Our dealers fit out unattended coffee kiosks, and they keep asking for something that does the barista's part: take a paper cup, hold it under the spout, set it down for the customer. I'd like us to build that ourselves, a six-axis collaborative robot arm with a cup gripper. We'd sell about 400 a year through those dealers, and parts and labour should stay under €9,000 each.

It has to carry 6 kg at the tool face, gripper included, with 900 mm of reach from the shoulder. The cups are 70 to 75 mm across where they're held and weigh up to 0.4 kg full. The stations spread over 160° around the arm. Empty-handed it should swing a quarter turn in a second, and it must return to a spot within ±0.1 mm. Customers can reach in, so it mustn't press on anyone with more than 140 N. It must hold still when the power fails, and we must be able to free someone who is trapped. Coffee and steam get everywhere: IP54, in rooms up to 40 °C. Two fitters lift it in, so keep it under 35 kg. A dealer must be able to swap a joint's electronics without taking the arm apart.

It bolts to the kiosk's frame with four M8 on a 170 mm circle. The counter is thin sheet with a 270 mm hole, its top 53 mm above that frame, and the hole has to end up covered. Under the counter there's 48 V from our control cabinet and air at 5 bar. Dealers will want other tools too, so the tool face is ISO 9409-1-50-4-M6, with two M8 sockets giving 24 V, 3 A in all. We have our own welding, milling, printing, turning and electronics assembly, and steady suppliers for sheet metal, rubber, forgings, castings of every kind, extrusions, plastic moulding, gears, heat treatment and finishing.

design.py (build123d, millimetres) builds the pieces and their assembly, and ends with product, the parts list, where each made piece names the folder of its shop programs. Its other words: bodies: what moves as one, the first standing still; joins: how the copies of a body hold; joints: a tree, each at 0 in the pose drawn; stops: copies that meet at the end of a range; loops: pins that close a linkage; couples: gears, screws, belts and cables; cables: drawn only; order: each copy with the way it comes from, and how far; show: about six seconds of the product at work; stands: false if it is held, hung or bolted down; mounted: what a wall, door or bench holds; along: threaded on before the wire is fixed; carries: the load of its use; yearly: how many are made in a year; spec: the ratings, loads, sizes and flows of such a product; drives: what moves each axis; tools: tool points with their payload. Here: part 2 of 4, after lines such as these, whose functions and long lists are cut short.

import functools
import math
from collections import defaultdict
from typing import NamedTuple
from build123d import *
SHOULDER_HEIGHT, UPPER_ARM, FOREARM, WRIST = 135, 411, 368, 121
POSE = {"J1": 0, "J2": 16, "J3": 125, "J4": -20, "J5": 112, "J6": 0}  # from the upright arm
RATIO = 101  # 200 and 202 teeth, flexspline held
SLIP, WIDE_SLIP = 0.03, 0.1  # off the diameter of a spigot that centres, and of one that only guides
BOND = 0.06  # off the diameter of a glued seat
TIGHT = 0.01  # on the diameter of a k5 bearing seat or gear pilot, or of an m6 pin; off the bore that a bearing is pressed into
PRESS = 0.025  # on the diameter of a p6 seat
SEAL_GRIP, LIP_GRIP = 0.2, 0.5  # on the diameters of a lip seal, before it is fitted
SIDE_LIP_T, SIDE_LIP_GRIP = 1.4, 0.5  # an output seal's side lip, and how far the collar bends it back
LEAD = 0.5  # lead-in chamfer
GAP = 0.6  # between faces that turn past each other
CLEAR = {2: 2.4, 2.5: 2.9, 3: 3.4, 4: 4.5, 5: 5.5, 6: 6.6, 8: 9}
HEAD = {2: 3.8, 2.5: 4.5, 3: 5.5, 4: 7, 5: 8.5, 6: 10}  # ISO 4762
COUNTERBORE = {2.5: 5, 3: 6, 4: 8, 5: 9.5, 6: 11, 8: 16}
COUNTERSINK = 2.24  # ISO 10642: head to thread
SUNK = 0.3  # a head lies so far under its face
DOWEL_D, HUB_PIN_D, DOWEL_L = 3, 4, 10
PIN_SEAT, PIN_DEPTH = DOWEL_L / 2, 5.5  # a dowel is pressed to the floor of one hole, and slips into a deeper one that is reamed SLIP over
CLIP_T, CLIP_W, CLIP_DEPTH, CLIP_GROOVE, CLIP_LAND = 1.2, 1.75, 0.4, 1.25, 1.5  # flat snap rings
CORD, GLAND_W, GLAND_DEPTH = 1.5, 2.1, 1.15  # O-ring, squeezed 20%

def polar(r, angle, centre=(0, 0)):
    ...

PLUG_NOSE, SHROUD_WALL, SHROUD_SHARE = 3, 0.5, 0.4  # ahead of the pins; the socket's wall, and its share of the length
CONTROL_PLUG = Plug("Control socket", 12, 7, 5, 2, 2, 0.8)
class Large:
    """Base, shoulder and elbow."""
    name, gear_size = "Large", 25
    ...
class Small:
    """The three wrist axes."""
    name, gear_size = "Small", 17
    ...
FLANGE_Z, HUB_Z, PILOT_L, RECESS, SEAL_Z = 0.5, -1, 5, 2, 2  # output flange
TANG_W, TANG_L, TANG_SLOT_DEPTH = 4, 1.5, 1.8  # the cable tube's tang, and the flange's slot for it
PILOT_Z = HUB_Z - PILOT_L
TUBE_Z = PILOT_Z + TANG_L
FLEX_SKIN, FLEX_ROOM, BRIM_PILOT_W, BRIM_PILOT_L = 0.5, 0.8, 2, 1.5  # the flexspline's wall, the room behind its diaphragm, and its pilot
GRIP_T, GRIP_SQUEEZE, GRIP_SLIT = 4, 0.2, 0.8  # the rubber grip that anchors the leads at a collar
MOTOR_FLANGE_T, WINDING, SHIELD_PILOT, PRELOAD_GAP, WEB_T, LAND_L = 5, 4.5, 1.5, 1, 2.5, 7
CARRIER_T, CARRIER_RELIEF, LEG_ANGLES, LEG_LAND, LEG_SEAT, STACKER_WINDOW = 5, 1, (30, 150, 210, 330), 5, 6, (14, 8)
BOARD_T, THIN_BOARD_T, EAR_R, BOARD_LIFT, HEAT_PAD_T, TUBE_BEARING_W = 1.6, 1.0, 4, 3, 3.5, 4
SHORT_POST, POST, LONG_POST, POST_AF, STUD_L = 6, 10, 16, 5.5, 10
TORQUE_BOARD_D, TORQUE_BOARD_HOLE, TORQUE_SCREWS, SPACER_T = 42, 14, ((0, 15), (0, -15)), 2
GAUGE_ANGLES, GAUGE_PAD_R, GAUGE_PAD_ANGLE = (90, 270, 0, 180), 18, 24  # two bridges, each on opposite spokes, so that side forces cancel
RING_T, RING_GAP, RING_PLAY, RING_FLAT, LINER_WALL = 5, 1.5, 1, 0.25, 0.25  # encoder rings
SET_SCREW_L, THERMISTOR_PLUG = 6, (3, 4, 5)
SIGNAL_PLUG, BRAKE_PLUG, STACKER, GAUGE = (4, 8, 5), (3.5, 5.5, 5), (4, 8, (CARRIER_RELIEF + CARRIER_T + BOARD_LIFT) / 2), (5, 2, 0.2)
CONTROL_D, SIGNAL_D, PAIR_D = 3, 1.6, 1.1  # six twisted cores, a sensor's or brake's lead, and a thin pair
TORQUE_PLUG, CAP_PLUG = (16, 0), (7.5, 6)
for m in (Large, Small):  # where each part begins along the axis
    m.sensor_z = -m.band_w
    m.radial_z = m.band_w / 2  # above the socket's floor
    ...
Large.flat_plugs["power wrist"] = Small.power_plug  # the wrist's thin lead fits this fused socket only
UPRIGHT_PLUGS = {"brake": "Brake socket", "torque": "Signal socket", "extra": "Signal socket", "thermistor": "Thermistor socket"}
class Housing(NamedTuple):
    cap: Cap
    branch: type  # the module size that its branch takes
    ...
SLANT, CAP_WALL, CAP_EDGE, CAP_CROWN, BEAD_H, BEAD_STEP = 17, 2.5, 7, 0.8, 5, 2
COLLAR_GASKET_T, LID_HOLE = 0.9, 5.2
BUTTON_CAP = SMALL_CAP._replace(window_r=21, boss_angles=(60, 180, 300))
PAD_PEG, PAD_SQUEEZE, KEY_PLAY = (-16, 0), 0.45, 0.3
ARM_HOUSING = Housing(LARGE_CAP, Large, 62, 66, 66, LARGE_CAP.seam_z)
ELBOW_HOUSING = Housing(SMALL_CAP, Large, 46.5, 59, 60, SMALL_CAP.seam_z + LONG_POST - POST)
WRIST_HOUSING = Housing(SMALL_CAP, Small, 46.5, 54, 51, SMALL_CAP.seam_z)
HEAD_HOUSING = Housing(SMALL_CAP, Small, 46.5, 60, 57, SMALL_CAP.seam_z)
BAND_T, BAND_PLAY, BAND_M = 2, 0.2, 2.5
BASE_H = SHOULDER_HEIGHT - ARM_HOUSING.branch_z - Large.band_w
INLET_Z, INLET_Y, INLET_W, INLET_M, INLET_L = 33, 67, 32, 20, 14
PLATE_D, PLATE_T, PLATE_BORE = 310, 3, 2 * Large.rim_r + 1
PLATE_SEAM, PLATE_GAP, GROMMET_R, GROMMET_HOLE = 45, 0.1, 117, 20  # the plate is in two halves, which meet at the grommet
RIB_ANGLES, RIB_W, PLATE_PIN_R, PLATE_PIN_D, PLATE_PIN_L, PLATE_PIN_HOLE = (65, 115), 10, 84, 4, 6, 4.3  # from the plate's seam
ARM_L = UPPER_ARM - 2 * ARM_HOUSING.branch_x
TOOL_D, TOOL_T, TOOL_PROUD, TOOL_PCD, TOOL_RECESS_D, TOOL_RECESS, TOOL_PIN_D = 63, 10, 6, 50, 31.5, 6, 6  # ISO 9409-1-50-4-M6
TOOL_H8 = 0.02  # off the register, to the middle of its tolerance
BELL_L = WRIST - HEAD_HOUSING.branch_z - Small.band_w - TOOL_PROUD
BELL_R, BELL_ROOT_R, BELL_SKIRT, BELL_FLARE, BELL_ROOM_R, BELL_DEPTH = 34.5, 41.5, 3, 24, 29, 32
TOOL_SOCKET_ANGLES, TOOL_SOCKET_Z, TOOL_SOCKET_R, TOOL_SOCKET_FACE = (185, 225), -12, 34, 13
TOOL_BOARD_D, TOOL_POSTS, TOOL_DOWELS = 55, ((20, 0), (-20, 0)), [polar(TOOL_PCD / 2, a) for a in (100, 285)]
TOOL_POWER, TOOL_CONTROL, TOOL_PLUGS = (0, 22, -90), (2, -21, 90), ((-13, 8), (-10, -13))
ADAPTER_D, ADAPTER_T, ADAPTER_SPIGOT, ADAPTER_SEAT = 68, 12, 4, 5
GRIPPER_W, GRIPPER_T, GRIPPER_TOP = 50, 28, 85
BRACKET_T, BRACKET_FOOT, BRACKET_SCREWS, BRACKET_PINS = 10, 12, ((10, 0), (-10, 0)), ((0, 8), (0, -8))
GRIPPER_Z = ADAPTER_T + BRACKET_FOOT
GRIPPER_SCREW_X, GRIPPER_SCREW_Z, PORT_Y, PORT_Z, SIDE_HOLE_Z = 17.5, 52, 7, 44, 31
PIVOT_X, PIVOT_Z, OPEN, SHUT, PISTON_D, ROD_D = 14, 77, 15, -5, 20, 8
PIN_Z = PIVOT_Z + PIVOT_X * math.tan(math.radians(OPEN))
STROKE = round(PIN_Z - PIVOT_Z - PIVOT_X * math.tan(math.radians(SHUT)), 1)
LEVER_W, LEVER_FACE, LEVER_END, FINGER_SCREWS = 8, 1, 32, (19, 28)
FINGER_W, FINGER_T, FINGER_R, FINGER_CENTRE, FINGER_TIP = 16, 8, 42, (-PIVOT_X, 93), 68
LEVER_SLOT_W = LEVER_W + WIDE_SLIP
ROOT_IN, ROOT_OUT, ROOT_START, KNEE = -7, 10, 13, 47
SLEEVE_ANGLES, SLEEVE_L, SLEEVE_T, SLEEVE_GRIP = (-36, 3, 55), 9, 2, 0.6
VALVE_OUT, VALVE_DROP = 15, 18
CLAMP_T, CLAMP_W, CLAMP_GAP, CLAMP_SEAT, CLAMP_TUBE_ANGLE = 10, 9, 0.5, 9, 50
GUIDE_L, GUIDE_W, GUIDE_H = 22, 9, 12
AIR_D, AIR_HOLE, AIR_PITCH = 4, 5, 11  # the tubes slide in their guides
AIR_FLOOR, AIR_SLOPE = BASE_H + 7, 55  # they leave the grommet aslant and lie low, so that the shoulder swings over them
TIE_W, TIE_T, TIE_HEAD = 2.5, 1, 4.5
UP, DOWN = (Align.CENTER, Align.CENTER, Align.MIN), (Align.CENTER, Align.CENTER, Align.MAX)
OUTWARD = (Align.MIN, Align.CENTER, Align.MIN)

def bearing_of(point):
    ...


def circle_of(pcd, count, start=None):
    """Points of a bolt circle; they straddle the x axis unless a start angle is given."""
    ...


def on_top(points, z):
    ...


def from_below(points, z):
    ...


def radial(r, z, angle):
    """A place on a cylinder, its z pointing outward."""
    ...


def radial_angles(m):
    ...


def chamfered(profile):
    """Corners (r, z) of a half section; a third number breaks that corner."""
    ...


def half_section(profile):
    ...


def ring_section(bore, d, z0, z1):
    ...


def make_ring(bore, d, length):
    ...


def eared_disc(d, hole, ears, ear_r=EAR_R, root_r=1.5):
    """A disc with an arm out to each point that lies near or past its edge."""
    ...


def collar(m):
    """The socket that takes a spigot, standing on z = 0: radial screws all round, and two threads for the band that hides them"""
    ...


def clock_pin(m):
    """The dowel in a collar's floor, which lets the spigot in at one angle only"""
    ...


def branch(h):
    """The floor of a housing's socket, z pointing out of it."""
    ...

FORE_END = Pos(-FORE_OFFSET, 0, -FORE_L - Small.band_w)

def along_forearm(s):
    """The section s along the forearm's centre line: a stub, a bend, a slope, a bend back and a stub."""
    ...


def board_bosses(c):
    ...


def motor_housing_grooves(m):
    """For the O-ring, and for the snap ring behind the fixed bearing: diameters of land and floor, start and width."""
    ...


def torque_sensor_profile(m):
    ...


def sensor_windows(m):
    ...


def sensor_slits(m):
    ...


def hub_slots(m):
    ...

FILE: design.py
def make_torque_sensor(m):
    """Four slit spokes carry the joint's torque from the hub to the rim, which is the spigot for the next link.

    The gauges lie on the beams' neutral axes and read shear at 45 degrees: 500 microstrain at 200 Nm (large), 310 at 55 Nm (small).
    """
    with BuildPart() as sensor:
        revolve(half_section(torque_sensor_profile(m)))
        extrude(sensor_windows(m), m.sensor_z, dir=(0, 0, 1), mode=Mode.SUBTRACT)
        extrude(sensor_slits(m), m.sensor_z, dir=(0, 0, 1), mode=Mode.SUBTRACT)
        with from_below(circle_of(m.hub_pcd, m.hub_n, m.hub_start), m.sensor_z):
            CounterBoreHole(CLEAR[m.hub_m] / 2, COUNTERBORE[m.hub_m] / 2, m.hub_m + SUNK)
        extrude(hub_slots(m), -PIN_DEPTH, mode=Mode.SUBTRACT)
        with on_top([(m.clock_r, 0)], m.sensor_z):
            Hole((DOWEL_D + SLIP) / 2, PIN_DEPTH)
        with on_top(TORQUE_SCREWS, HUB_Z):
            Hole(1)
        with Locations(*[radial(m.socket_d / 2, m.sensor_z + m.radial_z, a) for a in radial_angles(m)]):
            Hole(m.radial_m / 2, (m.socket_d - m.sensor_rim_d) / 2 + 2)
    return sensor.part


def lead_way(m):
    """The notch in deck and drive board through which the motor's and the brake's leads come up."""
    with BuildSketch() as notch:
        with Locations((0, m.lead_y - m.motor_lead_d - 0.5)):
            RectangleRounded(m.lead_way, 20, 2.5, align=(Align.CENTER, Align.MIN))
    return notch.sketch


def carrier_outline(m):
    return eared_disc(m.motor_d + LEAD, 0, m.pillars, root_r=5)


def carrier_bores(m):
    """From the legs' feet: their pilot, which also centres the encoder board, and the seat into which the cable tube's bearing is pressed with retaining compound."""
    seat, way, floor = (m.tube_bearing_d - TIGHT) / 2, m.tube_bearing_d / 2 - 1, m.deck_z + TUBE_BEARING_W
    return [(m.carrier_bore / 2, m.carrier_z, 0.3), (m.carrier_bore / 2, m.deck_z), (seat, m.deck_z, 0.3), (seat, floor), (way, floor), (way, m.tube_end)]


def carrier_slots(m):
    """Widths along x and y of the two crossing slots that leave four legs."""
    return [2 * round(v - LEG_LAND) for v in m.legs[0]]


def make_board_carrier(m):
    """A deck on four legs over the brake. It holds the encoder board and the cable tube's bearing, and takes the bridge's heat to the motor's flange."""
    wide, deep = carrier_slots(m)
    with BuildPart() as carrier:
        with Locations((0, 0, m.carrier_z)):
            Cylinder(m.motor_d / 2, m.deck_z - m.carrier_z, align=UP)
            for size in ((wide, m.motor_d), (m.motor_d, deep)):
                Box(*size, m.deck_z - CARRIER_RELIEF - m.carrier_z, align=UP, mode=Mode.SUBTRACT)
        extrude(Pos(0, 0, m.deck_z) * carrier_outline(m), CARRIER_T)
        revolve(half_section([(0, m.tube_end), (0, m.carrier_z), (m.carrier_bore / 2 + 0.3, m.carrier_z), (m.carrier_bore / 2, m.carrier_z + 0.3), *carrier_bores(m)[1:]]), mode=Mode.SUBTRACT)
        with BuildSketch(Plane.XY.offset(m.tube_end)):
            add(lead_way(m))
            with Locations(m.plugs["encoder"][:2]):
                SlotOverall(*STACKER_WINDOW, rotation=90)
        extrude(amount=-CARRIER_T - CARRIER_RELIEF, mode=Mode.SUBTRACT)
        with on_top(m.legs, m.tube_end):
            CounterBoreHole(CLEAR[3] / 2, COUNTERBORE[3] / 2, LEG_SEAT)
        for points, d in ((m.pillars, 3), (m.ears, 2.5)):
            with on_top(points, m.tube_end):
                Hole(d / 2, CARRIER_T + CARRIER_RELIEF + 2)
    return carrier.part


def cable_tube_profile(m):
    way, foot, seat, foot_end = m.tube_d / 2 - m.tube_wall, (m.tube_seat + PRESS) / 2, (m.tube_seat - TIGHT) / 2, m.tip_z + LEAD
    return [(way, PILOT_Z), (foot - 0.3, PILOT_Z), (foot - 0.3, TUBE_Z), (foot, TUBE_Z + LEAD), (foot, foot_end), (m.tube_d / 2, foot_end),
            (m.tube_d / 2, m.ring_z), (seat, m.ring_z), (seat, m.tube_end, 0.3), (way, m.tube_end)]


def make_cable_tube(m):
    """Brings the output's angle to the rear. Its turned foot is pressed onto the floor of the flange's bore, and a tang clocks it there.

    Its encoder ring stops on the shoulder, and the flat, in line with the tang, gives it back its zero after service.
    """
    with BuildPart() as tube:
        revolve(half_section(cable_tube_profile(m)))
        with BuildSketch(Plane.XY.offset(PILOT_Z)):
            Circle(m.tube_d / 2)
            Rectangle(m.tube_d, TANG_W - 2 * SLIP, align=(Align.MIN, Align.CENTER), mode=Mode.SUBTRACT)
        extrude(amount=TANG_L, mode=Mode.SUBTRACT)
        with Locations((m.tube_seat / 2 - RING_FLAT, 0, m.ring_z + RING_T / 2)):
            Box(1, m.tube_d, RING_T - 1, align=(Align.MIN, Align.CENTER, Align.CENTER), mode=Mode.SUBTRACT)
    return tube.part


def make_cable_grip(m):
    """Is opened at its slits round the finished leads, and pushed into the torque sensor's bore: the twist stays in the shaft, and no pull reaches a plug."""
    r, power, control, torque = m.pilot_d / 2 + GRIP_SQUEEZE, (0, -m.lane), (-m.lane, m.lane), (m.lane, m.lane)
    with BuildPart() as grip:
        with BuildSketch():
            Circle(r)
            with Locations(power):
                SlotCenterToCenter(2 * (m.core_d + 0.2), m.core_d - GRIP_SQUEEZE, mode=Mode.SUBTRACT)
            with Locations(control):
                Circle((CONTROL_D - GRIP_SQUEEZE) / 2, mode=Mode.SUBTRACT)
            SlotCenterPoint(torque, m.torque_lanes[0], SIGNAL_D - GRIP_SQUEEZE, mode=Mode.SUBTRACT)
            for at in (power, control, torque):
                with Locations(Pos(*at) * Rot(0, 0, bearing_of(at))):
                    Rectangle(r, GRIP_SLIT, align=(Align.MIN, Align.CENTER), mode=Mode.SUBTRACT)
        extrude(amount=GRIP_T)
    return grip.part


def on_board(x, y, heading, z=0):
    return Pos(x, y, z) * Rot(0, 0, heading)


def make_board(outline, holes, hole_d, thickness, sockets=()):
    with BuildPart() as board:
        extrude(outline, thickness)
        with on_top(holes, thickness):
            Hole(hole_d / 2)
        for plug, at in sockets:
            with Locations(on_board(*at, thickness)), GridLocations(0, plug.pitch, 1, 3):
                Hole(plug.hole / 2)
    return board.part


def make_drive_board(m):
    disc, notch = eared_disc(m.board_d, m.board_hole, m.pillars), lead_way(m)
    with BuildSketch() as outline:
        add(disc)
        add(notch, mode=Mode.SUBTRACT)
        split(bisect_by=Plane.YZ.offset(m.board_flat), keep=Keep.BOTTOM)
    return make_board(outline.sketch, m.pillars, 3.2, BOARD_T, [(plug, m.plugs[name]) for name, plug in m.flat_plugs.items() if plug is not CONTROL_PLUG])


def make_encoder_board(m):
    return make_board(eared_disc(m.carrier_bore - 2 * WIDE_SLIP, m.tube_seat + 2, m.ears, 3.5), m.ears, 2.7, BOARD_T)


def make_torque_board():
    return make_board(eared_disc(TORQUE_BOARD_D, TORQUE_BOARD_HOLE, ()), TORQUE_SCREWS, 2.2, THIN_BOARD_T)


def make_cap_board(c):
    return make_board(eared_disc(2 * c.window_r + 3, 0, board_bosses(c), 2.8), board_bosses(c) + [PAD_PEG] * (c is BUTTON_CAP), 2.4, THIN_BOARD_T)


def make_tool_board():
    return make_board(eared_disc(TOOL_BOARD_D, 0, ()), TOOL_POSTS, 3.2, BOARD_T, [(Small.power_plug, TOOL_POWER)])


# ================================================================ tool flange, gripper and air line
def bell_flare_radius():
    return ((BELL_FLARE - BELL_SKIRT) ** 2 + (BELL_ROOT_R - BELL_R) ** 2) / (2 * (BELL_ROOT_R - BELL_R))


def bell_profile():
    """From the root of the flare round the inside to its neck."""
    seat = TOOL_T - TOOL_PROUD - BELL_L
    return [(BELL_ROOT_R, -BELL_SKIRT), (BELL_ROOT_R, 0), (BELL_ROOM_R, 0, LEAD), (BELL_ROOM_R, -BELL_DEPTH), (8, -BELL_DEPTH), (8, seat), (TOOL_D / 2, seat),
            (TOOL_D / 2, -BELL_L, LEAD), (BELL_R, -BELL_L, 1), (BELL_R, -BELL_FLARE)]


def make_flange_bell():
    socket, points = collar(Small), chamfered(bell_profile())
    with BuildPart() as bell:
        with BuildSketch(Plane.XZ):
            with BuildLine():
                Polyline(*points)
                RadiusArc(points[-1], points[0], bell_flare_radius())
            make_face()
        revolve()
        add(socket)
        with Locations(clock_pin(Small)):
            Hole(DOWEL_D / 2, PIN_SEAT)
        with on_top(circle_of(TOOL_PCD, 4, 22.5), -BELL_DEPTH):
            Hole(2, 12)
        with on_top(TOOL_POSTS, -BELL_DEPTH):
            Hole(1.5, 12)
        with on_top([(x, -y) for x, y in TOOL_DOWELS], TOOL_T - TOOL_PROUD - BELL_L):
            Hole(HUB_PIN_D / 2, PIN_SEAT)
        with Locations(*[radial(TOOL_SOCKET_R + 1, TOOL_SOCKET_Z, a) for a in TOOL_SOCKET_ANGLES]):
            CounterBoreHole(4, TOOL_SOCKET_FACE / 2, 1, 9)
    return bell.part


def tool_flange_profile():
    """The register that stands proud is 63 h8; only the spigot in the bell is relieved."""
    register, spigot_r = (TOOL_D - TOOL_H8) / 2, (TOOL_D - 2 * SLIP) / 2
    return [(0, -TOOL_T), (spigot_r, -TOOL_T, LEAD), (spigot_r, -TOOL_PROUD - LEAD), (register, -TOOL_PROUD - LEAD), (register, 0, LEAD), (0, 0)]


def make_tool_flange():
    """ISO 9409-1-50-4-M6. Two dowels in its back take J6's torque from the bell."""
    r = TOOL_RECESS_D / 2
    with BuildPart() as flange:
        revolve(half_section(tool_flange_profile()))
        revolve(half_section([(0, -TOOL_RECESS), (r, -TOOL_RECESS), (r, -LEAD), (r + LEAD, 0), (0, 0)]), mode=Mode.SUBTRACT)
        with on_top(circle_of(TOOL_PCD, 4), 0):
            Hole(3)
        with on_top([(TOOL_PCD / 2, 0)], 0):
            Hole(TOOL_PIN_D / 2, TOOL_RECESS)
        with on_top(TOOL_DOWELS, -TOOL_T):
            Hole((HUB_PIN_D + SLIP) / 2, PIN_DEPTH)
        with on_top(circle_of(TOOL_PCD, 4, -22.5), 0):
            CounterBoreHole(CLEAR[4] / 2, COUNTERBORE[4] / 2, 4 + SUNK)
    return flange.part


def adapter_profile():
    r = (TOOL_RECESS_D - SLIP) / 2
    return [(0, -ADAPTER_SPIGOT), (r, -ADAPTER_SPIGOT, LEAD), (r, 0), (ADAPTER_D / 2, 0, LEAD), (ADAPTER_D / 2, ADAPTER_T, LEAD), (0, ADAPTER_T)]


def make_gripper_adapter():
    with BuildPart() as adapter:
        revolve(half_section(adapter_profile()))
        with on_top(circle_of(TOOL_PCD, 4), ADAPTER_T):
            CounterBoreHole(CLEAR[6] / 2, COUNTERBORE[6] / 2, ADAPTER_T - ADAPTER_SEAT)
        for points, d, depth in (([(TOOL_PCD / 2, 0)], TOOL_PIN_D + SLIP, None), (BRACKET_SCREWS, 5, None), (BRACKET_PINS, DOWEL_D, PIN_SEAT)):
            with on_top(points, ADAPTER_T):
                Hole(d / 2, depth)
    return adapter.part


def make_gripper_bracket():
    front = -GRIPPER_T / 2 - BRACKET_T
    with BuildPart() as bracket:
        with BuildSketch(Plane.XZ.offset(-front)):
            with Locations((0, (ADAPTER_T + GRIPPER_TOP) / 2)):
                RectangleRounded(GRIPPER_W, GRIPPER_TOP - ADAPTER_T, 2)
        extrude(amount=-GRIPPER_T - BRACKET_T)
        with Locations((0, 0, GRIPPER_Z)):
            Box(GRIPPER_W, GRIPPER_T, GRIPPER_TOP, align=UP, mode=Mode.SUBTRACT)
        chamfer(bracket.faces().sort_by(Axis.Y)[0].edges(), LEAD)
        with on_top(BRACKET_SCREWS, GRIPPER_Z):
            CounterBoreHole(CLEAR[5] / 2, COUNTERBORE[5] / 2, 5 + SUNK)
        with on_top(BRACKET_PINS, GRIPPER_Z):
            Hole((DOWEL_D + SLIP) / 2)
        with Locations(*[Pos(x, front, GRIPPER_SCREW_Z) * Rot(90, 0, 0) for x in (GRIPPER_SCREW_X, -GRIPPER_SCREW_X)]):
            CounterSinkHole(CLEAR[5] / 2, COUNTERSINK * 5 / 2, BRACKET_T, 90)
    return bracket.part


def finger_outline():
    """A finger lying flat, its pivot at the origin: root, knee, and the arc that goes round the cup."""
    inner, outer = FINGER_R - FINGER_T / 2, FINGER_R + FINGER_T / 2
    on = lambda r, angle: polar(r, angle, FINGER_CENTRE)
    heel = (ROOT_OUT, FINGER_CENTRE[1] - math.sqrt(outer ** 2 - (ROOT_OUT - FINGER_CENTRE[0]) ** 2))
    with BuildSketch() as outline:
        with BuildLine():
            Polyline(on(inner, -47), (ROOT_IN, KNEE), (ROOT_IN, ROOT_START), (ROOT_OUT, ROOT_START), heel)
            ThreePointArc(heel, on(outer, 0), on(outer, FINGER_TIP - 6))
            Polyline(on(outer, FINGER_TIP - 6), on(FINGER_R + 1.5, FINGER_TIP), on(FINGER_R - 1.5, FINGER_TIP), on(inner, FINGER_TIP - 6))
            ThreePointArc(on(inner, FINGER_TIP - 6), on(inner, 0), on(inner, -47))
        make_face()
        fillet(outline.vertices().sort_by_distance((*heel, 0))[0], 6)
    return outline.sketch


def lever_slot():
    with BuildSketch(Plane.YZ.offset(LEVER_FACE)) as slot:
        SlotCenterPoint((ROOT_START, 0), (LEVER_END, 0), LEVER_SLOT_W)
    return slot.sketch


def make_finger():
    with BuildPart() as finger:
        extrude(finger_outline(), FINGER_W / 2, both=True)
        extrude(lever_slot(), ROOT_IN - LEVER_FACE, mode=Mode.SUBTRACT)
        with Locations(*[Pos(ROOT_OUT, y, 0) * Rot(0, 90, 0) for y in FINGER_SCREWS]):
            CounterBoreHole(CLEAR[3] / 2, COUNTERBORE[3] / 2, 3 + SUNK, ROOT_OUT - LEVER_FACE)
    return finger.part


def make_finger_sleeve():
    with BuildPart() as sleeve:
        with BuildSketch():
            RectangleRounded(FINGER_T + 2 * SLEEVE_T, FINGER_W + 2 * SLEEVE_T, SLEEVE_T)
            Rectangle(FINGER_T - SLEEVE_GRIP, FINGER_W - SLEEVE_GRIP, mode=Mode.SUBTRACT)
        extrude(amount=SLEEVE_L / 2, both=True)
    return sleeve.part


def tube_mouths(points, width):
    return Locations(*[Pos(x, y, 0) * Rot(turn, 0, 0) * Pos(0, 0, width / 2) for x, y in points for turn in (0, 180)])


def clamp_outline(r):
    with BuildSketch() as outline:
        Circle(r + CLAMP_T)
        Circle(r, mode=Mode.SUBTRACT)
        with Locations((0, CLAMP_GAP)):
            Rectangle(4 * r, 2 * r, align=(Align.CENTER, Align.MIN), mode=Mode.INTERSECT)
    return outline.sketch


def clamp_tubes(r):
    mid = r + CLAMP_T / 2
    return [polar(mid, CLAMP_TUBE_ANGLE + side * math.degrees(AIR_PITCH / 2 / mid)) for side in (-1, 1)]


def make_clamp_half(r):
    """Two halves alike make a ring: each has a seat for a screw's head at one end and a thread at the other."""
    mid = r + CLAMP_T / 2
    with BuildPart() as half:
        extrude(clamp_outline(r), CLAMP_W / 2, both=True)
        with tube_mouths(clamp_tubes(r), CLAMP_W):
            CounterSinkHole(AIR_HOLE / 2, AIR_HOLE / 2 + LEAD, CLAMP_W, 90)
        with Locations((COUNTERBORE[3] / 2 - mid, CLAMP_SEAT, 0)):
            Box(CLAMP_T, r, CLAMP_W, align=(Align.MAX, Align.MIN, Align.CENTER), mode=Mode.SUBTRACT)
        with Locations(Pos(-mid, CLAMP_SEAT, 0) * Rot(-90, 0, 0)):
            Hole(CLEAR[3] / 2, CLAMP_SEAT)
        with Locations(Pos(mid, CLAMP_GAP, 0) * Rot(90, 0, 0)):
            Hole(1.5, 9)
    return half.part


def guide_outline(m):
    with BuildSketch() as outline:
        with Locations((0, m.rim_r)):
            RectangleRounded(GUIDE_L, 2 * GUIDE_H, 1.5)
        Circle(m.rim_r, mode=Mode.SUBTRACT)
    return outline.sketch


def guide_tubes(m):
    return [(side * AIR_PITCH / 2, m.rim_r + GUIDE_H / 2 - 1) for side in (1, -1)]


def make_tube_guide(m):
    with BuildPart() as guide:
        extrude(guide_outline(m), GUIDE_W / 2, both=True)
        with tube_mouths(guide_tubes(m), GUIDE_W):
            CounterSinkHole(AIR_HOLE / 2, AIR_HOLE / 2 + LEAD, GUIDE_W, 90)
        with Locations(radial(m.rim_r + GUIDE_H, 0, 90)):
            CounterBoreHole(CLEAR[BAND_M] / 2, COUNTERBORE[BAND_M] / 2, BAND_M, GUIDE_H + 1)
    return guide.part


def make_cap_screw(d, length):
    with BuildPart() as screw:
        revolve(half_section([(0, -length), (d / 2, -length, 0.12 * d), (d / 2, 0), (HEAD[d] / 2, 0), (HEAD[d] / 2, d, 0.1 * d), (0, d)]))
        with BuildSketch(Plane.XY.offset(d)):
            RegularPolygon(0.4 * d, 6, major_radius=False)
        extrude(amount=-0.55 * d, mode=Mode.SUBTRACT)
    return screw.part


def make_countersunk_screw(d, length, cross=False):
    with BuildPart() as screw:
        revolve(half_section([(0, -length), (d / 2, -length, 0.1 * d), (d / 2, (1 - COUNTERSINK) * d / 2), (COUNTERSINK * d / 2, 0), (0, 0)]))
        with BuildSketch():
            if cross:
                with PolarLocations(0, 2, 45, 180):
                    Rectangle(d, 0.2 * d)
            else:
                RegularPolygon(0.32 * d, 6, major_radius=False)
        extrude(amount=-0.44 * d, mode=Mode.SUBTRACT)
    return screw.part


def make_turned(profile):
    with BuildPart() as part:
        revolve(half_section(profile))
    return part.part


def make_tapping_screw():
    return make_turned([(0, -6.5), (0.2, -6.5), (1.1, -4.7), (1.1, 0), (2.1, 0), (2.1, 1.8, 0.7), (0, 1.8)])


def make_dowel(d, length):
    r = (d + TIGHT) / 2
    return make_turned([(0, 0), (r, 0, d / 10), (r, length, d / 10), (0, length)])


def make_plate_pin():
    return make_turned([(0, 0), (PLATE_PIN_D / 2, 0), (PLATE_PIN_D / 2, PLATE_PIN_L, LEAD), (0, PLATE_PIN_L)])


def make_set_screw():
    with BuildPart() as screw:
        revolve(half_section([(0, -SET_SCREW_L), (1.5, -SET_SCREW_L, 0.36), (1.5, 0), (0, 0)]))
        with BuildSketch():
            RegularPolygon(0.75, 6, major_radius=False)
        extrude(amount=-2, mode=Mode.SUBTRACT)
    return screw.part


def make_lid_plug():
    r, rib = LID_HOLE / 2, 0.35
    return make_turned([(0, 0.1 - CAP_WALL), (r - 0.2, 0.1 - CAP_WALL), (r + rib, -1.4), (r + rib, -0.8), (r, -0.6), (r, 0), (r + 0.6, 0), (r + 0.6, 0.4, 0.2), (0, 0.4)])


def make_liner(m):
    d = m.tube_d - 2 * m.tube_wall - BOND
    return make_ring(d - 2 * LINER_WALL, d, m.tube_end + 0.5 - PILOT_Z)


def make_snap_ring(groove):
    """As it lies in its groove, on a shaft or in a bore."""
    land, floor = groove[:2]
    with BuildPart() as ring:
        revolve(ring_section(*sorted((floor, floor + math.copysign(2 * CLIP_W, land - floor))), 0, CLIP_T))
        Box(land, 3, 3 * CLIP_T, align=(Align.MIN, Align.CENTER, Align.CENTER), mode=Mode.SUBTRACT)
    return ring.part


def make_o_ring(m):
    with BuildPart() as ring:
        Torus((m.ledge_d - CORD) / 2, CORD / 2)
    return ring.part


def make_heat_pad(m):
    with BuildPart() as pad:
        Box(*m.heat_pad, HEAT_PAD_T, align=UP)
    return pad.part


def make_cable_tie():
    """Drawn round both air tubes."""
    with BuildPart() as tie:
        with BuildSketch():
            SlotCenterToCenter(AIR_D + 0.4, AIR_D + 2 * TIE_T)
            SlotCenterToCenter(AIR_D + 0.4, AIR_D - 0.4, mode=Mode.SUBTRACT)
        extrude(amount=TIE_W / 2, both=True)
        with Locations((0, AIR_D / 2, 0)):
            Box(TIE_HEAD, TIE_HEAD, TIE_HEAD, align=(Align.CENTER, Align.MIN, Align.CENTER))
    return tie.part


def make_standoff(length):
    with BuildPart() as post:
        with BuildSketch():
            RegularPolygon(POST_AF / 2, 6, major_radius=False, rotation=30)
        extrude(amount=length)
        Cylinder(1.5, STUD_L, align=DOWN)
        with Locations((0, 0, length)):
            Hole(1.5, min(length - 1, 7))
    return post.part


def make_stator(m):
    bore, r = m.stator_bore / 2, (m.stator_d - BOND) / 2
    return make_turned([(bore, 0), (bore + 1, 0), (bore + 1, -WINDING, 1.5), (r - 2.5, -WINDING, 1.5), (r - 2.5, 0), (r, 0, LEAD), (r, m.stack),
                        (r - 2.5, m.stack), (r - 2.5, m.stack + WINDING, 1.5), (bore + 1, m.stack + WINDING, 1.5), (bore + 1, m.stack), (bore, m.stack)])


def make_chamfered_ring(bore, d, length, edge=0.3):
    return make_turned([(bore / 2, 0, edge), (d / 2, 0, edge), (d / 2, length, edge), (bore / 2, length, edge)])


def flatted_bore(d, flat):
    with BuildSketch() as bore:
        Circle(d / 2)
        with Locations((d / 2 - flat + 0.02, 0)):
            Rectangle(d, d, align=(Align.MIN, Align.CENTER), mode=Mode.SUBTRACT)
    return bore.sketch


def make_wave_generator(m):
    """Drawn round. It enters the flexspline at the toothed end and seats square on the shaft's shoulder; two threads take a puller"""
    r, well = m.cup_d / 2 - 0.6, m.cam_seat / 2 + CLIP_W + 0.5
    with BuildPart() as cam:
        revolve(half_section([(0, CLIP_GROOVE), (well, CLIP_GROOVE), (well, 0), (r - 4, 0), (r - 4, 1), (r - 2, 1), (r - 2, 0), (r, 0, LEAD), (r, m.spline_t, LEAD), (0, m.spline_t)]))
        extrude(flatted_bore(m.cam_seat, m.flat), m.spline_t, mode=Mode.SUBTRACT)
        with Locations((0, 0, m.spline_t)):  # round where the shaft's flat runs out
            Hole(m.cam_seat / 2, 1.5)
        with on_top(circle_of(well + r - 4, 2), m.spline_t):
            Hole(1.5)
    return cam.part


def make_flexspline(m):
    """Its brim is ground in one holding: the bore takes the motor's pilot, and its own pilot enters the roller bearing's outer ring."""
    r, bore, rim = m.cup_d / 2, m.race_d / 2, (m.gear_d - WIDE_SLIP) / 2
    pilot, pilot_z = bore + BRIM_PILOT_W + TIGHT / 2, m.brim_z - BRIM_PILOT_L
    with BuildPart() as hat:
        revolve(half_section([(r - FLEX_SKIN, m.cam_z), (r, m.cam_z), (r, m.brim_z), (bore, m.brim_z), (bore, pilot_z), (pilot, pilot_z, 0.3), (pilot, m.brim_z),
                              (rim, m.brim_z), (rim, m.motor_z, 0.3), (bore, m.motor_z, 0.2), (bore, m.brim_z + FLEX_SKIN), (r - FLEX_SKIN, m.brim_z + FLEX_SKIN)]))
        with on_top(circle_of(m.gear_pcd, m.gear_n), m.motor_z):
            Hole(CLEAR[m.gear_m] / 2)
    return hat.part


def make_circular_spline(m):
    r, bore = (m.spline_d + TIGHT) / 2, m.cup_d / 2 + 0.1
    with BuildPart() as ring:
        revolve(half_section([(bore, m.flange_t), (r, m.flange_t, LEAD), (r, m.race_z, LEAD), (bore, m.race_z, LEAD)]))
        with on_top(circle_of(m.out_pcd, m.out_n), m.race_z):
            Hole(CLEAR[m.gear_m] / 2)
    return ring.part


def raceway(m, play):
    r, z, roller = m.race_d / 2 + play, m.race_z + m.race_t / 2, m.race_t / 8
    return [(r, z - roller), (r + roller, z), (r, z + roller)]


def make_output_bearing_inner(m):
    """Its ground recess centres the circular spline, and with it the output flange."""
    r, bore, lip, end = m.race_d / 2 - 0.1, m.cup_d / 2 + 1.5, m.race_z - RECESS, m.brim_z - RECESS
    with BuildPart() as ring:
        revolve(half_section([(bore, m.race_z), (m.spline_d / 2, m.race_z), (m.spline_d / 2, lip, 0.3), (r, lip, 0.3), *raceway(m, -0.1), (r, end), (bore, end, LEAD)]))
        with on_top(circle_of(m.out_pcd, m.out_n), m.race_z):
            Hole(m.gear_m / 2, 3 * m.gear_m)
    return ring.part


def make_output_bearing_outer(m):
    """It alone centres the whole drive in the casting."""
    r, start, recess = (m.gear_d - SLIP) / 2, m.race_z + RECESS, m.race_d / 2 + BRIM_PILOT_W
    with BuildPart() as ring:
        revolve(half_section([(m.race_d / 2, start), (r, start, LEAD), (r, m.brim_z, LEAD), (recess, m.brim_z, 0.2), (recess, m.brim_z - RECESS),
                              (m.race_d / 2, m.brim_z - RECESS), *raceway(m, 0)[::-1]]))
        with on_top(circle_of(m.gear_pcd, m.gear_n), m.brim_z):
            Hole(CLEAR[m.gear_m] / 2)
    return ring.part


def make_brake(m):
    """Coil body, armature and pressure plate, round the slot in which the disc turns."""
    bore, slot = m.brake_seat / 2 + 3.5, m.brake_pcd / 2 - 3
    with BuildPart() as brake:
        revolve(half_section([(bore, 0), (m.brake_d / 2, 0, LEAD), (m.brake_d / 2, m.brake_t, LEAD), (bore, m.brake_t), (bore, m.brake_t - 2),
                              (slot, m.brake_t - 2), (slot, m.brake_t - 5), (bore, m.brake_t - 5)]))
        with on_top(circle_of(m.brake_pcd, 3, m.brake_start), m.brake_t):
            Hole(CLEAR[3] / 2)
    return brake.part


def make_brake_disc(m):
    hub, r = m.brake_seat / 2 + 2.5, m.brake_pcd / 2 - 4
    with BuildPart() as disc:
        revolve(half_section([(0, 4), (hub, 4), (hub, m.brake_t - 4.85), (r, m.brake_t - 4.85), (r, m.brake_t - 2.15), (0, m.brake_t - 2.15)]))
        extrude(flatted_bore(m.brake_seat, m.flat), m.brake_t, mode=Mode.SUBTRACT)
    return disc.part


def make_lip_seal(shaft_d, d, width, side_lip=()):
    lip, r = (shaft_d - LIP_GRIP) / 2, (d + SEAL_GRIP) / 2
    wall = (r - lip) / 4
    return make_turned([(lip + wall / 2, 0), *side_lip, (r, 0), (r, width, 0.3), (r - wall, width), (r - wall, width / 3), (lip + 1.5 * wall, width / 3),
                        (lip + wall, 0.9 * width), (lip, 0.9 * width), (lip, 0.7 * width)])


def make_output_seal(m):
    """The main lip keeps the grease in. The greased side lip flares out onto the next link's collar, and keeps splashes from the torque sensor."""
    root, tip, reach = m.socket_d / 2 + LEAD, m.rim_r - BAND_T - 1.6, SEAL_Z + GAP + SIDE_LIP_GRIP
    return make_lip_seal(m.flange_d, m.seal_d, m.seal_w, [(root, 0), (tip, -reach), (tip + SIDE_LIP_T / 2, SIDE_LIP_T / 2 - reach), (root + SIDE_LIP_T, 0)])


def make_shaft_seal(m):
    return make_lip_seal(m.bearing_bore, m.lip_d, m.lip_w)


def make_tip_seal(m):
    """Sits in the output flange and runs on the motor shaft's tip: it keeps the gear's grease out of the hollow shaft."""
    return make_lip_seal(m.tip_d, m.tip_seal_d, m.tip_seal_w)


def make_rotor(m):
    return make_chamfered_ring(m.rotor_bore, m.stator_bore - 1, m.stack)


def ball_track(r, width):
    return [(r, 0.3 * width), (r + 0.2 * width, width / 2), (r, 0.7 * width)]


def make_bearing_inner(bore, ring_d, d, width):
    r = ring_d / 2
    return make_turned([(bore / 2, 0, 0.3), (r, 0), *ball_track(r, width), (r, width), (bore / 2, width, 0.3)])


def make_bearing_outer(bore, ring_d, d, width):
    r = ring_d / 2 + 0.05
    return make_turned([(d / 2, 0, 0.3), (r, 0), *ball_track(r, width), (r, width), (d / 2, width, 0.3)])


def shaft_bearing(m):
    return m.bearing_bore, m.inner_ring_d, m.bearing_d, m.bearing_w


def tube_bearing(m):
    return m.tube_seat, m.tube_seat + 2.5, m.tube_bearing_d, TUBE_BEARING_W


def make_wave_washer(m):
    return make_ring(m.web_d - 0.5, m.bearing_d - 0.4, PRELOAD_GAP)

def make_motor_encoder_ring(m):
    """A dish whose magnet track lies round the output ring's, in one plane with it. A hole in its rim lets the key reach that ring's set screw."""
    bore, hub, well, r, top = m.ring_seat / 2, m.ring_seat / 2 + SET_SCREW_L, m.ring_d / 2 + RING_PLAY, m.motor_ring_d / 2, 2 * RING_T + RING_PLAY
    with BuildPart() as ring:
        revolve(half_section([(bore, 0, 0.3), (hub, 0), (hub, RING_T - 0.8), (r, RING_T - 0.8), (r, top), (well, top), (well, RING_T), (bore, RING_T)]))
        for z, d in ((RING_T / 2, 3), (top - RING_T / 2, CLEAR[3])):
            with Locations(radial(0, z, 0)):
                Cylinder(d / 2, r + 1, align=UP, mode=Mode.SUBTRACT)
    return ring.part


def make_output_encoder_ring(m):
    hub = make_chamfered_ring(m.tube_seat, m.ring_d, RING_T, 0.2)
    with BuildPart() as ring:
        add(hub)
        with Locations(radial(0, RING_T / 2, 0)):
            Cylinder(1.5, m.ring_d, align=UP, mode=Mode.SUBTRACT)
    return ring.part


def make_flat_plug(p):
    """The plug on a finished lead, as it lies in its socket. The rib on top is its key and its latch"""
    with BuildPart() as plug:
        with Locations((SHROUD_WALL - PLUG_NOSE, 0, SHROUD_WALL)):
            Box(p.long - SHROUD_WALL, p.wide - 2 * SHROUD_WALL, p.high - 2 * SHROUD_WALL, align=OUTWARD)
            chamfer(plug.faces().sort_by(Axis.X)[0].edges().filter_by(Axis.Z), 0.3)
            Box(p.long - 3 * SHROUD_WALL, p.wide / 3, p.high - SHROUD_WALL, align=OUTWARD)
    return plug.part


def make_flat_socket(p):
    """A side-entry shroud with a slot for the plug's rib"""
    wall = SHROUD_WALL - SLIP
    with BuildPart() as socket:
        with Locations((-PLUG_NOSE, 0, 0)):
            Box(SHROUD_SHARE * p.long, p.wide, p.high, align=OUTWARD)
        with Locations((SHROUD_WALL - PLUG_NOSE, 0, wall)):
            Box(p.long, p.wide - 2 * wall, p.high - 2 * wall, align=OUTWARD, mode=Mode.SUBTRACT)
            Box(p.long, p.wide / 3 + WIDE_SLIP, p.high, align=OUTWARD, mode=Mode.SUBTRACT)
    return socket.part


def make_plug(size):
    """A board socket and its latched plug as one piece: shroud, key rib and the plug's back"""
    deep, wide, high = size
    with BuildPart() as plug:
        Box(deep - 1, wide, 0.7 * high, align=UP)
        Box(deep - 2, wide - 1, high, align=UP)
        with Locations((0.5, 0, 0.2 * high)):
            Box(deep - 1, wide / 4, 0.7 * high, align=UP)
    return plug.part


def make_strain_gauge():
    with BuildPart() as gauge:
        Box(*GAUGE, align=UP)
    return gauge.part


def make_panel_socket(thread, length, across, nose_d, nose_l):
    with BuildPart() as socket:
        with BuildSketch():
            RegularPolygon(across / 2, 6, major_radius=False)
        extrude(amount=4)
        Cylinder(thread / 2, length, align=DOWN)
        Cylinder(nose_d / 2, nose_l, align=UP)
        with Locations((0, 0, nose_l)):
            Hole(nose_d / 2 - 1.2, nose_l - 4)
    return socket.part


def make_socket_cap():
    return make_turned([(4, 0), (5.2, 0), (5.2, 7, 1), (0, 7), (0, 5), (4, 5)])


def make_grommet():
    r = GROMMET_HOLE / 2
    return make_turned([(r - 3, -2), (r + 1, -2), (r + 1, 0), (r, 0), (r, PLATE_T), (r + 3, PLATE_T), (r + 3, PLATE_T + 2, 1), (r - 3, PLATE_T + 2, 1)])


def make_gripper_body():
    with BuildPart() as body:
        with Locations((0, 0, GRIPPER_Z)):
            Box(GRIPPER_W, GRIPPER_T, GRIPPER_TOP - GRIPPER_Z, align=UP)
        chamfer(body.edges().filter_by(Axis.Z), 1)
        with Locations((0, 0, PIVOT_Z - 13)):
            Box(GRIPPER_W, LEVER_W + 0.2, 30, align=UP, mode=Mode.SUBTRACT)
            Cylinder(ROD_D / 2, 20, align=DOWN, mode=Mode.SUBTRACT)
        with Locations((0, 0, PORT_Z + 6)):
            Cylinder(PISTON_D / 2, 8 + STROKE, align=DOWN, mode=Mode.SUBTRACT)
        with Locations(*[(side * GRIPPER_W / 2, 0, GRIPPER_Z) for side in (1, -1)]):  # switch grooves
            Box(6, 3, GRIPPER_TOP, align=UP, mode=Mode.SUBTRACT)
        with Locations(*[Pos(x, 0, PIVOT_Z) * Rot(90, 0, 0) for x in (PIVOT_X, -PIVOT_X)]):
            Cylinder(2, GRIPPER_T)
        with Locations(*[Pos(x, -GRIPPER_T / 2, GRIPPER_SCREW_Z) * Rot(90, 0, 0) for x in (GRIPPER_SCREW_X, -GRIPPER_SCREW_X)]):
            Hole(2.5, 12)
        with Locations(*[Pos(-GRIPPER_W / 2, y, PORT_Z) * Rot(0, -90, 0) for y in (PORT_Y, -PORT_Y)]):
            Hole(2.5, 5)
        with Locations(*[Pos(side * GRIPPER_W / 2, -PORT_Y, SIDE_HOLE_Z) * Rot(0, side * 90, 0) for side in (1, -1)]):  # spare fixing holes
            CounterSinkHole(2.1, 3, 8, 90)
    return body.part


def make_gripper_piston():
    """Its cross pin runs in the slots of both levers."""
    with BuildPart() as piston:
        revolve(half_section([(0, PORT_Z - 2), (PISTON_D / 2 - 0.03, PORT_Z - 2), (PISTON_D / 2 - 0.03, PORT_Z + 6), (ROD_D / 2 - 0.03, PORT_Z + 6),
                              (ROD_D / 2 - 0.03, PIVOT_Z - 9), (0, PIVOT_Z - 9)]))
        with Locations((0, 0, PIN_Z + 2.5)):
            Box(5, 2, 20, align=DOWN)
        with Locations(Pos(0, 0, PIN_Z) * Rot(90, 0, 0)):
            Cylinder(1.5, LEVER_W - 0.2)
    return piston.part


def make_gripper_lever():
    """Lying flat like its finger; the slotted arm passes the other lever's on one side."""
    half = (LEVER_W - SLIP) / 2
    with BuildPart() as lever:
        with BuildSketch():
            Circle(10)
            with Locations((LEVER_FACE, 0)):
                Rectangle(7.5, LEVER_END, align=(Align.MAX, Align.MIN))
        extrude(amount=half, both=True)
        with BuildSketch(Plane.XY.offset(half)):
            Rectangle(PIVOT_X + 3.2, 5.5, align=(Align.MAX, Align.CENTER))
            with Locations((-PIVOT_X - 0.2, 0)):
                SlotOverall(4.6, 3.06, mode=Mode.SUBTRACT)
        extrude(amount=-2.8)
        Hole(2.02)
        with Locations(*[Pos(LEVER_FACE, y, 0) * Rot(0, 90, 0) for y in FINGER_SCREWS]):
            Hole(1.5, 8)
    return lever.part


def make_speed_controller():
    with BuildPart() as valve:
        revolve(half_section([(0, -3.5), (2.5, -3.5), (2.5, 0), (4, 0), (4, 9), (4.8, 9), (4.8, 20), (2, 20), (2, 23), (3.5, 23), (3.5, 28, 0.5), (0, 28)]))
        with Locations(Pos(0, 0, VALVE_OUT) * Rot(0, -90, 0)):
            Cylinder(4.3, VALVE_DROP - 2, align=UP)
            Cylinder(3.4, VALVE_DROP, align=UP)
    return valve.part


# ================================================================ frames
def past_band(m, way=1):
    return Pos(0, 0, way * m.band_w)


BASE_SOCKET, INLET = Pos(0, 0, BASE_H), radial(INLET_Y, INLET_Z, 90)
F1 = BASE_SOCKET * past_band(Large) * Rot(0, 0, 180 + POSE["J1"])
F2 = F1 * branch(ARM_HOUSING) * past_band(Large) * Rot(0, 0, 180 + POSE["J2"])
F3 = F2 * Pos(UPPER_ARM, 0, 0) * Rot(0, 0, 180)
F4 = F3 * Rot(0, 0, 180 - POSE["J3"]) * past_band(Large, -1) * branch(ELBOW_HOUSING).inverse()
FORE = F4 * Rot(0, 0, POSE["J4"]) * past_band(Small, -1)
F5 = FORE * FORE_END * branch(WRIST_HOUSING).inverse()
F6 = F5 * Rot(0, 0, 180 - POSE["J5"]) * past_band(Small, -1) * branch(HEAD_HOUSING).inverse()
BELL = F6 * Rot(0, 0, POSE["J6"]) * past_band(Small, -1)
TOOL = BELL * Pos(0, 0, -BELL_L - TOOL_PROUD) * Rot(180, 0, 0)
ARM, ARM_TOP = F2 * branch(ARM_HOUSING), F3 * branch(ARM_HOUSING) * Rot(0, 0, 180)
ARM_CLAMP = ARM * Pos(0, 0, ARM_L / 2) * Rot(0, 0, 70)
FORE_CLAMP = FORE * along_forearm(122) * Rot(0, 0, 90 - CLAMP_TUBE_ANGLE)
FINGERS = {name: TOOL * Rot(0, 0, turn) * Pos(PIVOT_X, 0, PIVOT_Z) * Rot(90, 0, 0) * Rot(0, 0, -OPEN) for name, turn in (("right finger", 0), ("left finger", 180))}
WRIST_BAND = F6 * branch(HEAD_HOUSING) * Rot(0, 0, 180)


def hanging(body, frame, *places):
    """Where the two air tubes hang side by side: their middle, their heading, and the side that the first one lies on."""
    return [(body, frame * Plane(at, Vector(heading).cross(Vector(side)).cross(Vector(heading)), heading).location) for at, heading, side in places]


AIR_LOOPS = {
    "head": hanging("wrist", F6, ((-39, 33, -20), (0.25, 0.45, 1), (-1, -1, 0)), ((-22, 47, 45), (0.2, 0.1, 1), (-1, -0.3, 0)), ((-5, 44, 135), (0.15, -0.25, 1), (-1, 0, 0)),
                    ((4, -5, 180), (0.1, -1, 0), (-1, 0, 0)), ((18, -60, 110), (0.2, 0, -1), (-1, 0, 0))),
    "wrist": hanging("forearm", F5, ((88, 10, 0), (0, 1, 0), (-1, 0, 0)), ((45, 64, 6), (-1, 0.3, 0.5), (0.3, -0.7, 0.7)), ((20, 62, 34), (0, -0.4, 1), (1, 0, 0))),
    "forearm": hanging("elbow", F4, ((-16, 59, 58), (-0.1, 0.1, 1), (1, 0, 0)), ((14, 60, 84), (1, 0, 0), (0, 0, -1))),
    "elbow": hanging("upper arm", F3, ((-70, -5, 45), (0, -1, 0.6), (1, 0, -0.5)), ((-10, -95, 80), (1, -0.3, 0), (0, 0, -1))),
    "shoulder": [*hanging("upper arm", Location(), ((-155, 135, 115), (-0.1, 1, -0.9), (1, 0, 0))),
                 *hanging("shoulder", Location(), ((-85, 230, AIR_FLOOR), (1, 0.4, 0), (0, -1, 0))), *hanging("base", Location(), ((50, 195, AIR_FLOOR), (1, -1, 0), (-1, -1, 0)))],
}
AIR_TIES = (AIR_LOOPS["head"][3], AIR_LOOPS["wrist"][0], AIR_LOOPS["elbow"][1], AIR_LOOPS["shoulder"][0])


class Axle(NamedTuple):
    name: str
    casting: str
    housing: Housing
    frame: Location
    socket: Location  # the collar that takes its torque sensor
    link: str  # the link that holds the motor
    other: str  # the link on its output
    cap: str
    hand: int
    rated: float
    peak: float
    speed: float


J1, J2, J3, J4, J5, J6 = AXLES = (
    Axle("J1", "Arm housing", ARM_HOUSING, F1, BASE_SOCKET, "shoulder", "base", "Light cap", 1, 140, 200, 150),
    Axle("J2", "Arm housing", ARM_HOUSING, F2, F1 * branch(ARM_HOUSING), "upper arm", "shoulder", "Large cap", 1, 140, 200, 150),
    Axle("J3", "Arm housing", ARM_HOUSING, F3, F4 * branch(ELBOW_HOUSING), "upper arm", "elbow", "Large cap", -1, 110, 160, 180),
    Axle("J4", "Elbow housing", ELBOW_HOUSING, F4, FORE, "elbow", "forearm", "Small cap", 1, 28, 55, 225),
    Axle("J5", "Wrist housing", WRIST_HOUSING, F5, F6 * branch(HEAD_HOUSING), "forearm", "wrist", "Small cap", -1, 28, 55, 225),
    Axle("J6", "Head housing", HEAD_HOUSING, F6, BELL, "wrist", "flange", "Button cap", 1, 28, 55, 225),
)
LINKS = ("base", "shoulder", "upper arm", "elbow", "forearm", "wrist", "flange")

# ================================================================ where each copy goes, in the order of assembly
PLACES, BODIES, JOINS, ORDER, COUPLES, DRIVES = defaultdict(list), defaultdict(list, {link: [] for link in LINKS}), [], [], [], []
FLIP = Rot(180, 0, 0)
TORQUE_BOARD = Rot(0, 0, 180) * FLIP * Pos(0, 0, SPACER_T)
TOOL_BOARD = BELL * Pos(0, 0, BOARD_LIFT - BELL_DEPTH)


def point(frame, *local):
    return [round(v, 4) for v in (frame * Pos(*local)).position]


def way(frame, *local):
    return [round(v, 6) for v in ((frame * Pos(*local)).position - frame.position).normalized()]


def put(steps, piece, body, places, side=None, travel=40):
    """Places copies of a piece on a body, and adds the step that brings them in from that side."""
    names = []
    for place in places if isinstance(places, list) else [places]:
        PLACES[piece].append(place)
        names.append(f"{piece}-{len(PLACES[piece])}")
    BODIES[body] += names
    steps.append({"put": names, "from": side, "travel": travel} if side else {"put": names})
    return names if isinstance(places, list) else names[0]


def put_unit(steps, parts, side=None, travel=40):
    """The parts of one bought unit go in together."""
    names = [put([], piece, body, place) for piece, body, place in parts]
    steps.append({"put": names, "from": side, "travel": travel} if side else {"put": names})
    return names


def put_group(steps, name, built, side, travel):
    steps += [{"group": name, "steps": built}, {"put": ["@" + name], "from": side, "travel": travel}]


def drive_in(steps, piece, body, places, travel=40):
    """Screws and the like, each along its own axis."""
    sides = defaultdict(list)
    for place in places:
        sides[tuple(way(place, 0, 0, 1))].append(place)
    return [name for side, same in sides.items() for name in put(steps, piece, body, same, list(side), travel)]


def pattern(frame, points, z, turn=Location()):
    return [frame * Pos(x, y, z) * turn for x, y in points]


def join(how, first, *others):
    JOINS.extend([other, first, how] for other in others)


def drive_sockets(m):
    """All are on top of the board, where a hand reaches them with the cap off; only the encoder board's mates from below as the board goes on."""
    top = {name: on_board(*at, m.board_z + BOARD_T) for name, at in m.plugs.items()}
    return [*[(plug.piece, top[name]) for name, plug in m.flat_plugs.items()], *[(piece, top[name]) for name, piece in UPRIGHT_PLUGS.items()],
            ("Stacking connector", top["encoder"] * Pos(0, 0, -BOARD_T) * FLIP)]


def put_board(steps, piece, body, place, sockets, side, travel):
    built = []
    board = put(built, piece, body, place)
    for socket, where in sockets:
        join("solder", board, *drive_in(built, socket, body, [where], 15))
    put_group(steps, f"{board} with sockets", built, side, travel)


def plug_in(steps, plug, body, place):
    """A plug comes down behind its socket, and slides in."""
    put(steps, plug.piece.replace("socket", "plug"), body, place)
    slide = SHROUD_SHARE * plug.long - SHROUD_WALL + WIDE_SLIP
    steps[-1]["path"] = [[slide * v for v in way(place, 1, 0, 0)], [2 * plug.high * v for v in way(place, 0, 0, 1)]]


def plug_drive(steps, j, *names):
    m = j.housing.cap.drive
    for name in names:
        plug_in(steps, m.flat_plugs[name], j.link, j.frame * on_board(*m.plugs[name], m.board_z + BOARD_T))


def shaft_socket(j, kind):
    """The socket that takes the power or control lead out of a joint's shaft. The elbow's feeds the wrist."""
    return "power wrist" if j is J3 and kind == "power" else f"{kind} tube"


def tube_mouth(j):
    """How the harness lies where it leaves a cable tube at the output end: its frame, and the twist of its power cores."""
    return (j.socket * Rot(0, 0, 180), 0) if j in (J1, J6) else (j.socket * Rot(0, 0, 90), 180)


def clocked(j, z=0):
    """A place on a joint's axis, with x toward the cable tube's tang. Both rings' set screws face that way, over the low side of the seam."""
    m = j.housing.cap.drive
    return j.socket * past_band(m) * Pos(0, 0, z) * Rot(0, 0, m.tang_angle)


def fit_collar(steps, m, body, casting, socket, gasket=False):
    join("press", casting, *drive_in(steps, "Dowel 3x10", body, [socket * clock_pin(m) * Pos(0, 0, -PIN_SEAT)]))
    if gasket:
        join("glue", casting, *drive_in(steps, f"{m.name} collar gasket", body, [socket * Pos(0, 0, m.band_w - GAP)]))


def put_bearing(steps, number, inner_body, outer_body, place, side):
    return put_unit(steps, [(f"Bearing {number} inner", inner_body, place), (f"Bearing {number} outer", outer_body, place)], side, 70)


def put_encoder_ring(steps, m, kind, body, place, seat_d):
    drive_in(steps, f"{m.name} {kind} encoder ring", body, [place])
    drive_in(steps, "Set screw M3x6", body, [place * radial(seat_d / 2 - RING_FLAT + SET_SCREW_L, RING_T / 2, 0)], 23)


def build_motor(j):
    """The front bearing is fixed by two snap rings and takes the wave generator's thrust both ways; the rear one floats on its wave washer."""
    m, f, rotor_body = j.housing.cap.drive, j.frame, f"{j.name} rotor"
    size, rear, front, at = m.name, way(f, 0, 0, 1), way(f, 0, 0, -1), lambda z: f * Pos(0, 0, z)
    spindle, steps, (gland, bore_groove) = [], [], motor_housing_grooves(m)
    shaft = put(spindle, f"{size} motor shaft", rotor_body, clocked(j))
    rotor = put(spindle, f"{size} rotor", rotor_body, at(m.stack_z), rear, 90)
    floating, _ = put_bearing(spindle, m.bearing, rotor_body, j.link, at(m.rear_z), rear)
    case = put(steps, f"{size} motor housing", j.link, f)
    put(steps, f"{size} O-ring", j.link, at(gland[2] + GLAND_W / 2), rear, 50)
    fixed, _ = put_bearing(steps, m.bearing, rotor_body, j.link, at(m.front_z), rear)
    put(steps, f"{size} bore snap ring", j.link, at(bore_groove[2]), rear, 50)
    stator = put(steps, f"{size} stator", j.link, at(m.stack_z), rear, 60)
    put_group(steps, f"{j.name} spindle", spindle, rear, 110)
    put(steps, f"{size} shaft snap ring", rotor_body, at(m.front_z - CLIP_T), front, 50)
    join("press", case, put(steps, f"{size} shaft seal", j.link, at(m.front_z - WEB_T) * FLIP, front, 50))
    put(steps, f"{size} wave washer", j.link, at(m.rear_z + m.bearing_w), rear, 50)
    join("press", case, put(steps, f"{size} end shield", j.link, f, rear, 60))
    drive_in(steps, "Screw M3x14" if m is Large else "Screw M3x12", j.link, pattern(f, m.shield_screws, m.carrier_z))
    put_unit(steps, [(f"{size} brake", j.link, at(m.brake_z)), (f"{size} brake disc", rotor_body, clocked(j, m.brake_z))], rear)
    drive_in(steps, f"Screw M3x{m.brake_l}", j.link, pattern(f, circle_of(m.brake_pcd, 3, m.brake_start), m.brake_z + m.brake_t))
    put_encoder_ring(steps, m, "motor", rotor_body, clocked(j, m.hub_z), m.ring_seat)
    join("glue", shaft, rotor)
    join("glue", case, stator)
    join("press", shaft, fixed, floating)
    DRIVES.append({"joint": j.name, "by": [stator, rotor], "rated": j.rated, "peak": j.peak, "speed": j.speed, "brake": True})
    return steps, case, shaft


def build_carrier(j):
    m, f, steps = j.housing.cap.drive, j.frame, []
    carrier, front = put(steps, f"{m.name} board carrier", j.link, f), way(f, 0, 0, -1)
    join("press", carrier, put_bearing(steps, m.tube_bearing, j.other, j.link, f * Pos(0, 0, m.deck_z), front)[1])
    stacker = ("Stacking connector", f * on_board(*m.plugs["encoder"], m.encoder_z + BOARD_T))
    put_board(steps, f"{m.name} encoder board", j.link, f * Pos(0, 0, m.encoder_z), [stacker], front, 50)
    drive_in(steps, "Screw M2.5x6", j.link, pattern(f, m.ears, m.encoder_z, FLIP), 50)
    join("glue", carrier, *drive_in(steps, f"{m.name} heat pad", j.link, [f * Pos(0, m.heat_pad_y, m.tube_end)]))
    return steps


def build_joint(j):
    """A housing with its whole drive: motor and gear from the output side, encoders and boards from the cap side.

    Tight pilots lead from the motor's bearings through brim and roller bearing to the circular spline, so that no play lies between it and the wave generator.
    """
    m, f, out, rotor_body = j.housing.cap.drive, j.frame, j.socket * past_band(j.housing.cap.drive), f"{j.name} rotor"
    size, rear, front, at = m.name, way(f, 0, 0, 1), way(f, 0, 0, -1), lambda z: f * Pos(0, 0, z)
    steps, bearing, output = [], [], []
    casting = put(steps, j.casting, j.link, f)
    fit_collar(steps, j.housing.branch, j.link, casting, f * branch(j.housing), gasket=j in (J2, J3, J5))  # these take an arm tube
    motor, case, shaft = build_motor(j)
    put_group(steps, f"{j.name} motor", motor, front, 150)
    flexspline = put(steps, f"{size} flexspline", j.link, f, front, 60)
    inner_ring, outer_ring = put_unit(bearing, [(f"{size} output bearing inner", j.other, out), (f"{size} output bearing outer", j.link, f)])
    spline = put(bearing, f"{size} circular spline", j.other, out, front)  # pressed in on the bench, with the anvil under the inner ring
    put_group(steps, f"{j.name} output bearing", bearing, front, 60)
    drive_in(steps, f"Screw M{m.gear_m}x{m.gear_l}", j.link, pattern(f, circle_of(m.gear_pcd, m.gear_n), m.race_z + RECESS, FLIP), 70)
    cam = put(steps, f"{size} wave generator", rotor_body, clocked(j, m.cam_z), front)
    put(steps, f"{size} cam snap ring", rotor_body, clocked(j, m.cam_z + CLIP_GROOVE - CLIP_T), front)
    join("press", flexspline, case, outer_ring)
    join("press", inner_ring, spline)
    join("press", shaft, cam)
    moved, sense = (spline, 1) if LINKS.index(j.other) > LINKS.index(j.link) else (flexspline, -1)
    COUPLES.append({"follows": rotor_body, "drive": j.name, "ratio": RATIO * j.hand * sense, "between": [cam, moved], "unit": True})

    flange = put(output, f"{size} output flange", j.other, out)
    join("press", flange, put(output, f"{size} tip seal", j.other, at(m.tip_z), rear))
    tube = put(output, f"{size} cable tube", j.other, clocked(j), rear)
    join("press", flange, tube)
    join("glue", flange, tube)  # retaining compound, which also keeps the gear's grease out of the cable way
    join("glue", tube, put(output, f"{size} cable liner", j.other, at(PILOT_Z), rear, 160))
    join("press", flange, *put(output, "Hub pin", j.other, pattern(out, circle_of(m.hub_pcd, 2, m.dowel_angle), HUB_Z + PIN_SEAT - DOWEL_L), front))
    put_group(steps, f"{j.name} output", output, front, 160)
    drive_in(steps, f"Screw M{m.gear_m}x{m.out_l}", j.other, pattern(out, circle_of(m.out_pcd, m.out_n), FLANGE_Z + m.gear_m + SUNK, FLIP))
    join("press", casting, put(steps, f"{size} output seal", j.link, at(SEAL_Z), front))
    sensor = put(steps, f"{size} torque sensor", j.other, out, front)
    drive_in(steps, f"Screw M{m.hub_m}x{m.hub_l}", j.other, pattern(out, circle_of(m.hub_pcd, m.hub_n, m.hub_start), m.sensor_z + m.hub_m + SUNK, FLIP))
    beam = Pos((m.sensor_hub_d + m.sensor_rim_d) / 4, (m.slit_w + m.spoke_w) / 4, 0) * FLIP
    join("glue", sensor, *put(steps, "Strain gauge", j.other, [j.socket * Rot(0, 0, a) * beam for a in GAUGE_ANGLES], front))
    join("press", sensor, put(steps, f"{size} cable grip", j.other, tube_mouth(j)[0] * past_band(m) * Pos(0, 0, PILOT_Z - GRIP_T), front))
    put(steps, "Board spacer", j.other, pattern(j.socket, TORQUE_SCREWS, 0, FLIP), front)
    board = j.socket * TORQUE_BOARD
    put_board(steps, "Torque board", j.other, board, [("Signal socket", board * Pos(*TORQUE_PLUG, THIN_BOARD_T))], front, 30)
    drive_in(steps, "Screw M2x8", j.other, pattern(board, TORQUE_SCREWS, THIN_BOARD_T))

    put_encoder_ring(steps, m, "output", j.other, clocked(j, m.ring_z), m.tube_seat)
    put_group(steps, f"{j.name} carrier", build_carrier(j), rear, 60)
    drive_in(steps, f"Screw M3x{m.leg_l}", j.link, pattern(f, m.legs, m.tube_end - LEG_SEAT), 60)
    put(steps, "Metal spacer", j.link, pattern(f, m.pillars, m.tube_end), rear)
    put_board(steps, f"{size} drive board", j.link, at(m.board_z), [(piece, f * place) for piece, place in drive_sockets(m)], rear, 50)
    drive_in(steps, f"Standoff {m.cap_post + j.housing.seam_z - j.housing.cap.seam_z}", j.link, pattern(f, m.pillars, m.board_z + BOARD_T))
    plug_drive(steps, j, "motor", shaft_socket(j, "power"), shaft_socket(j, "control"))
    return steps
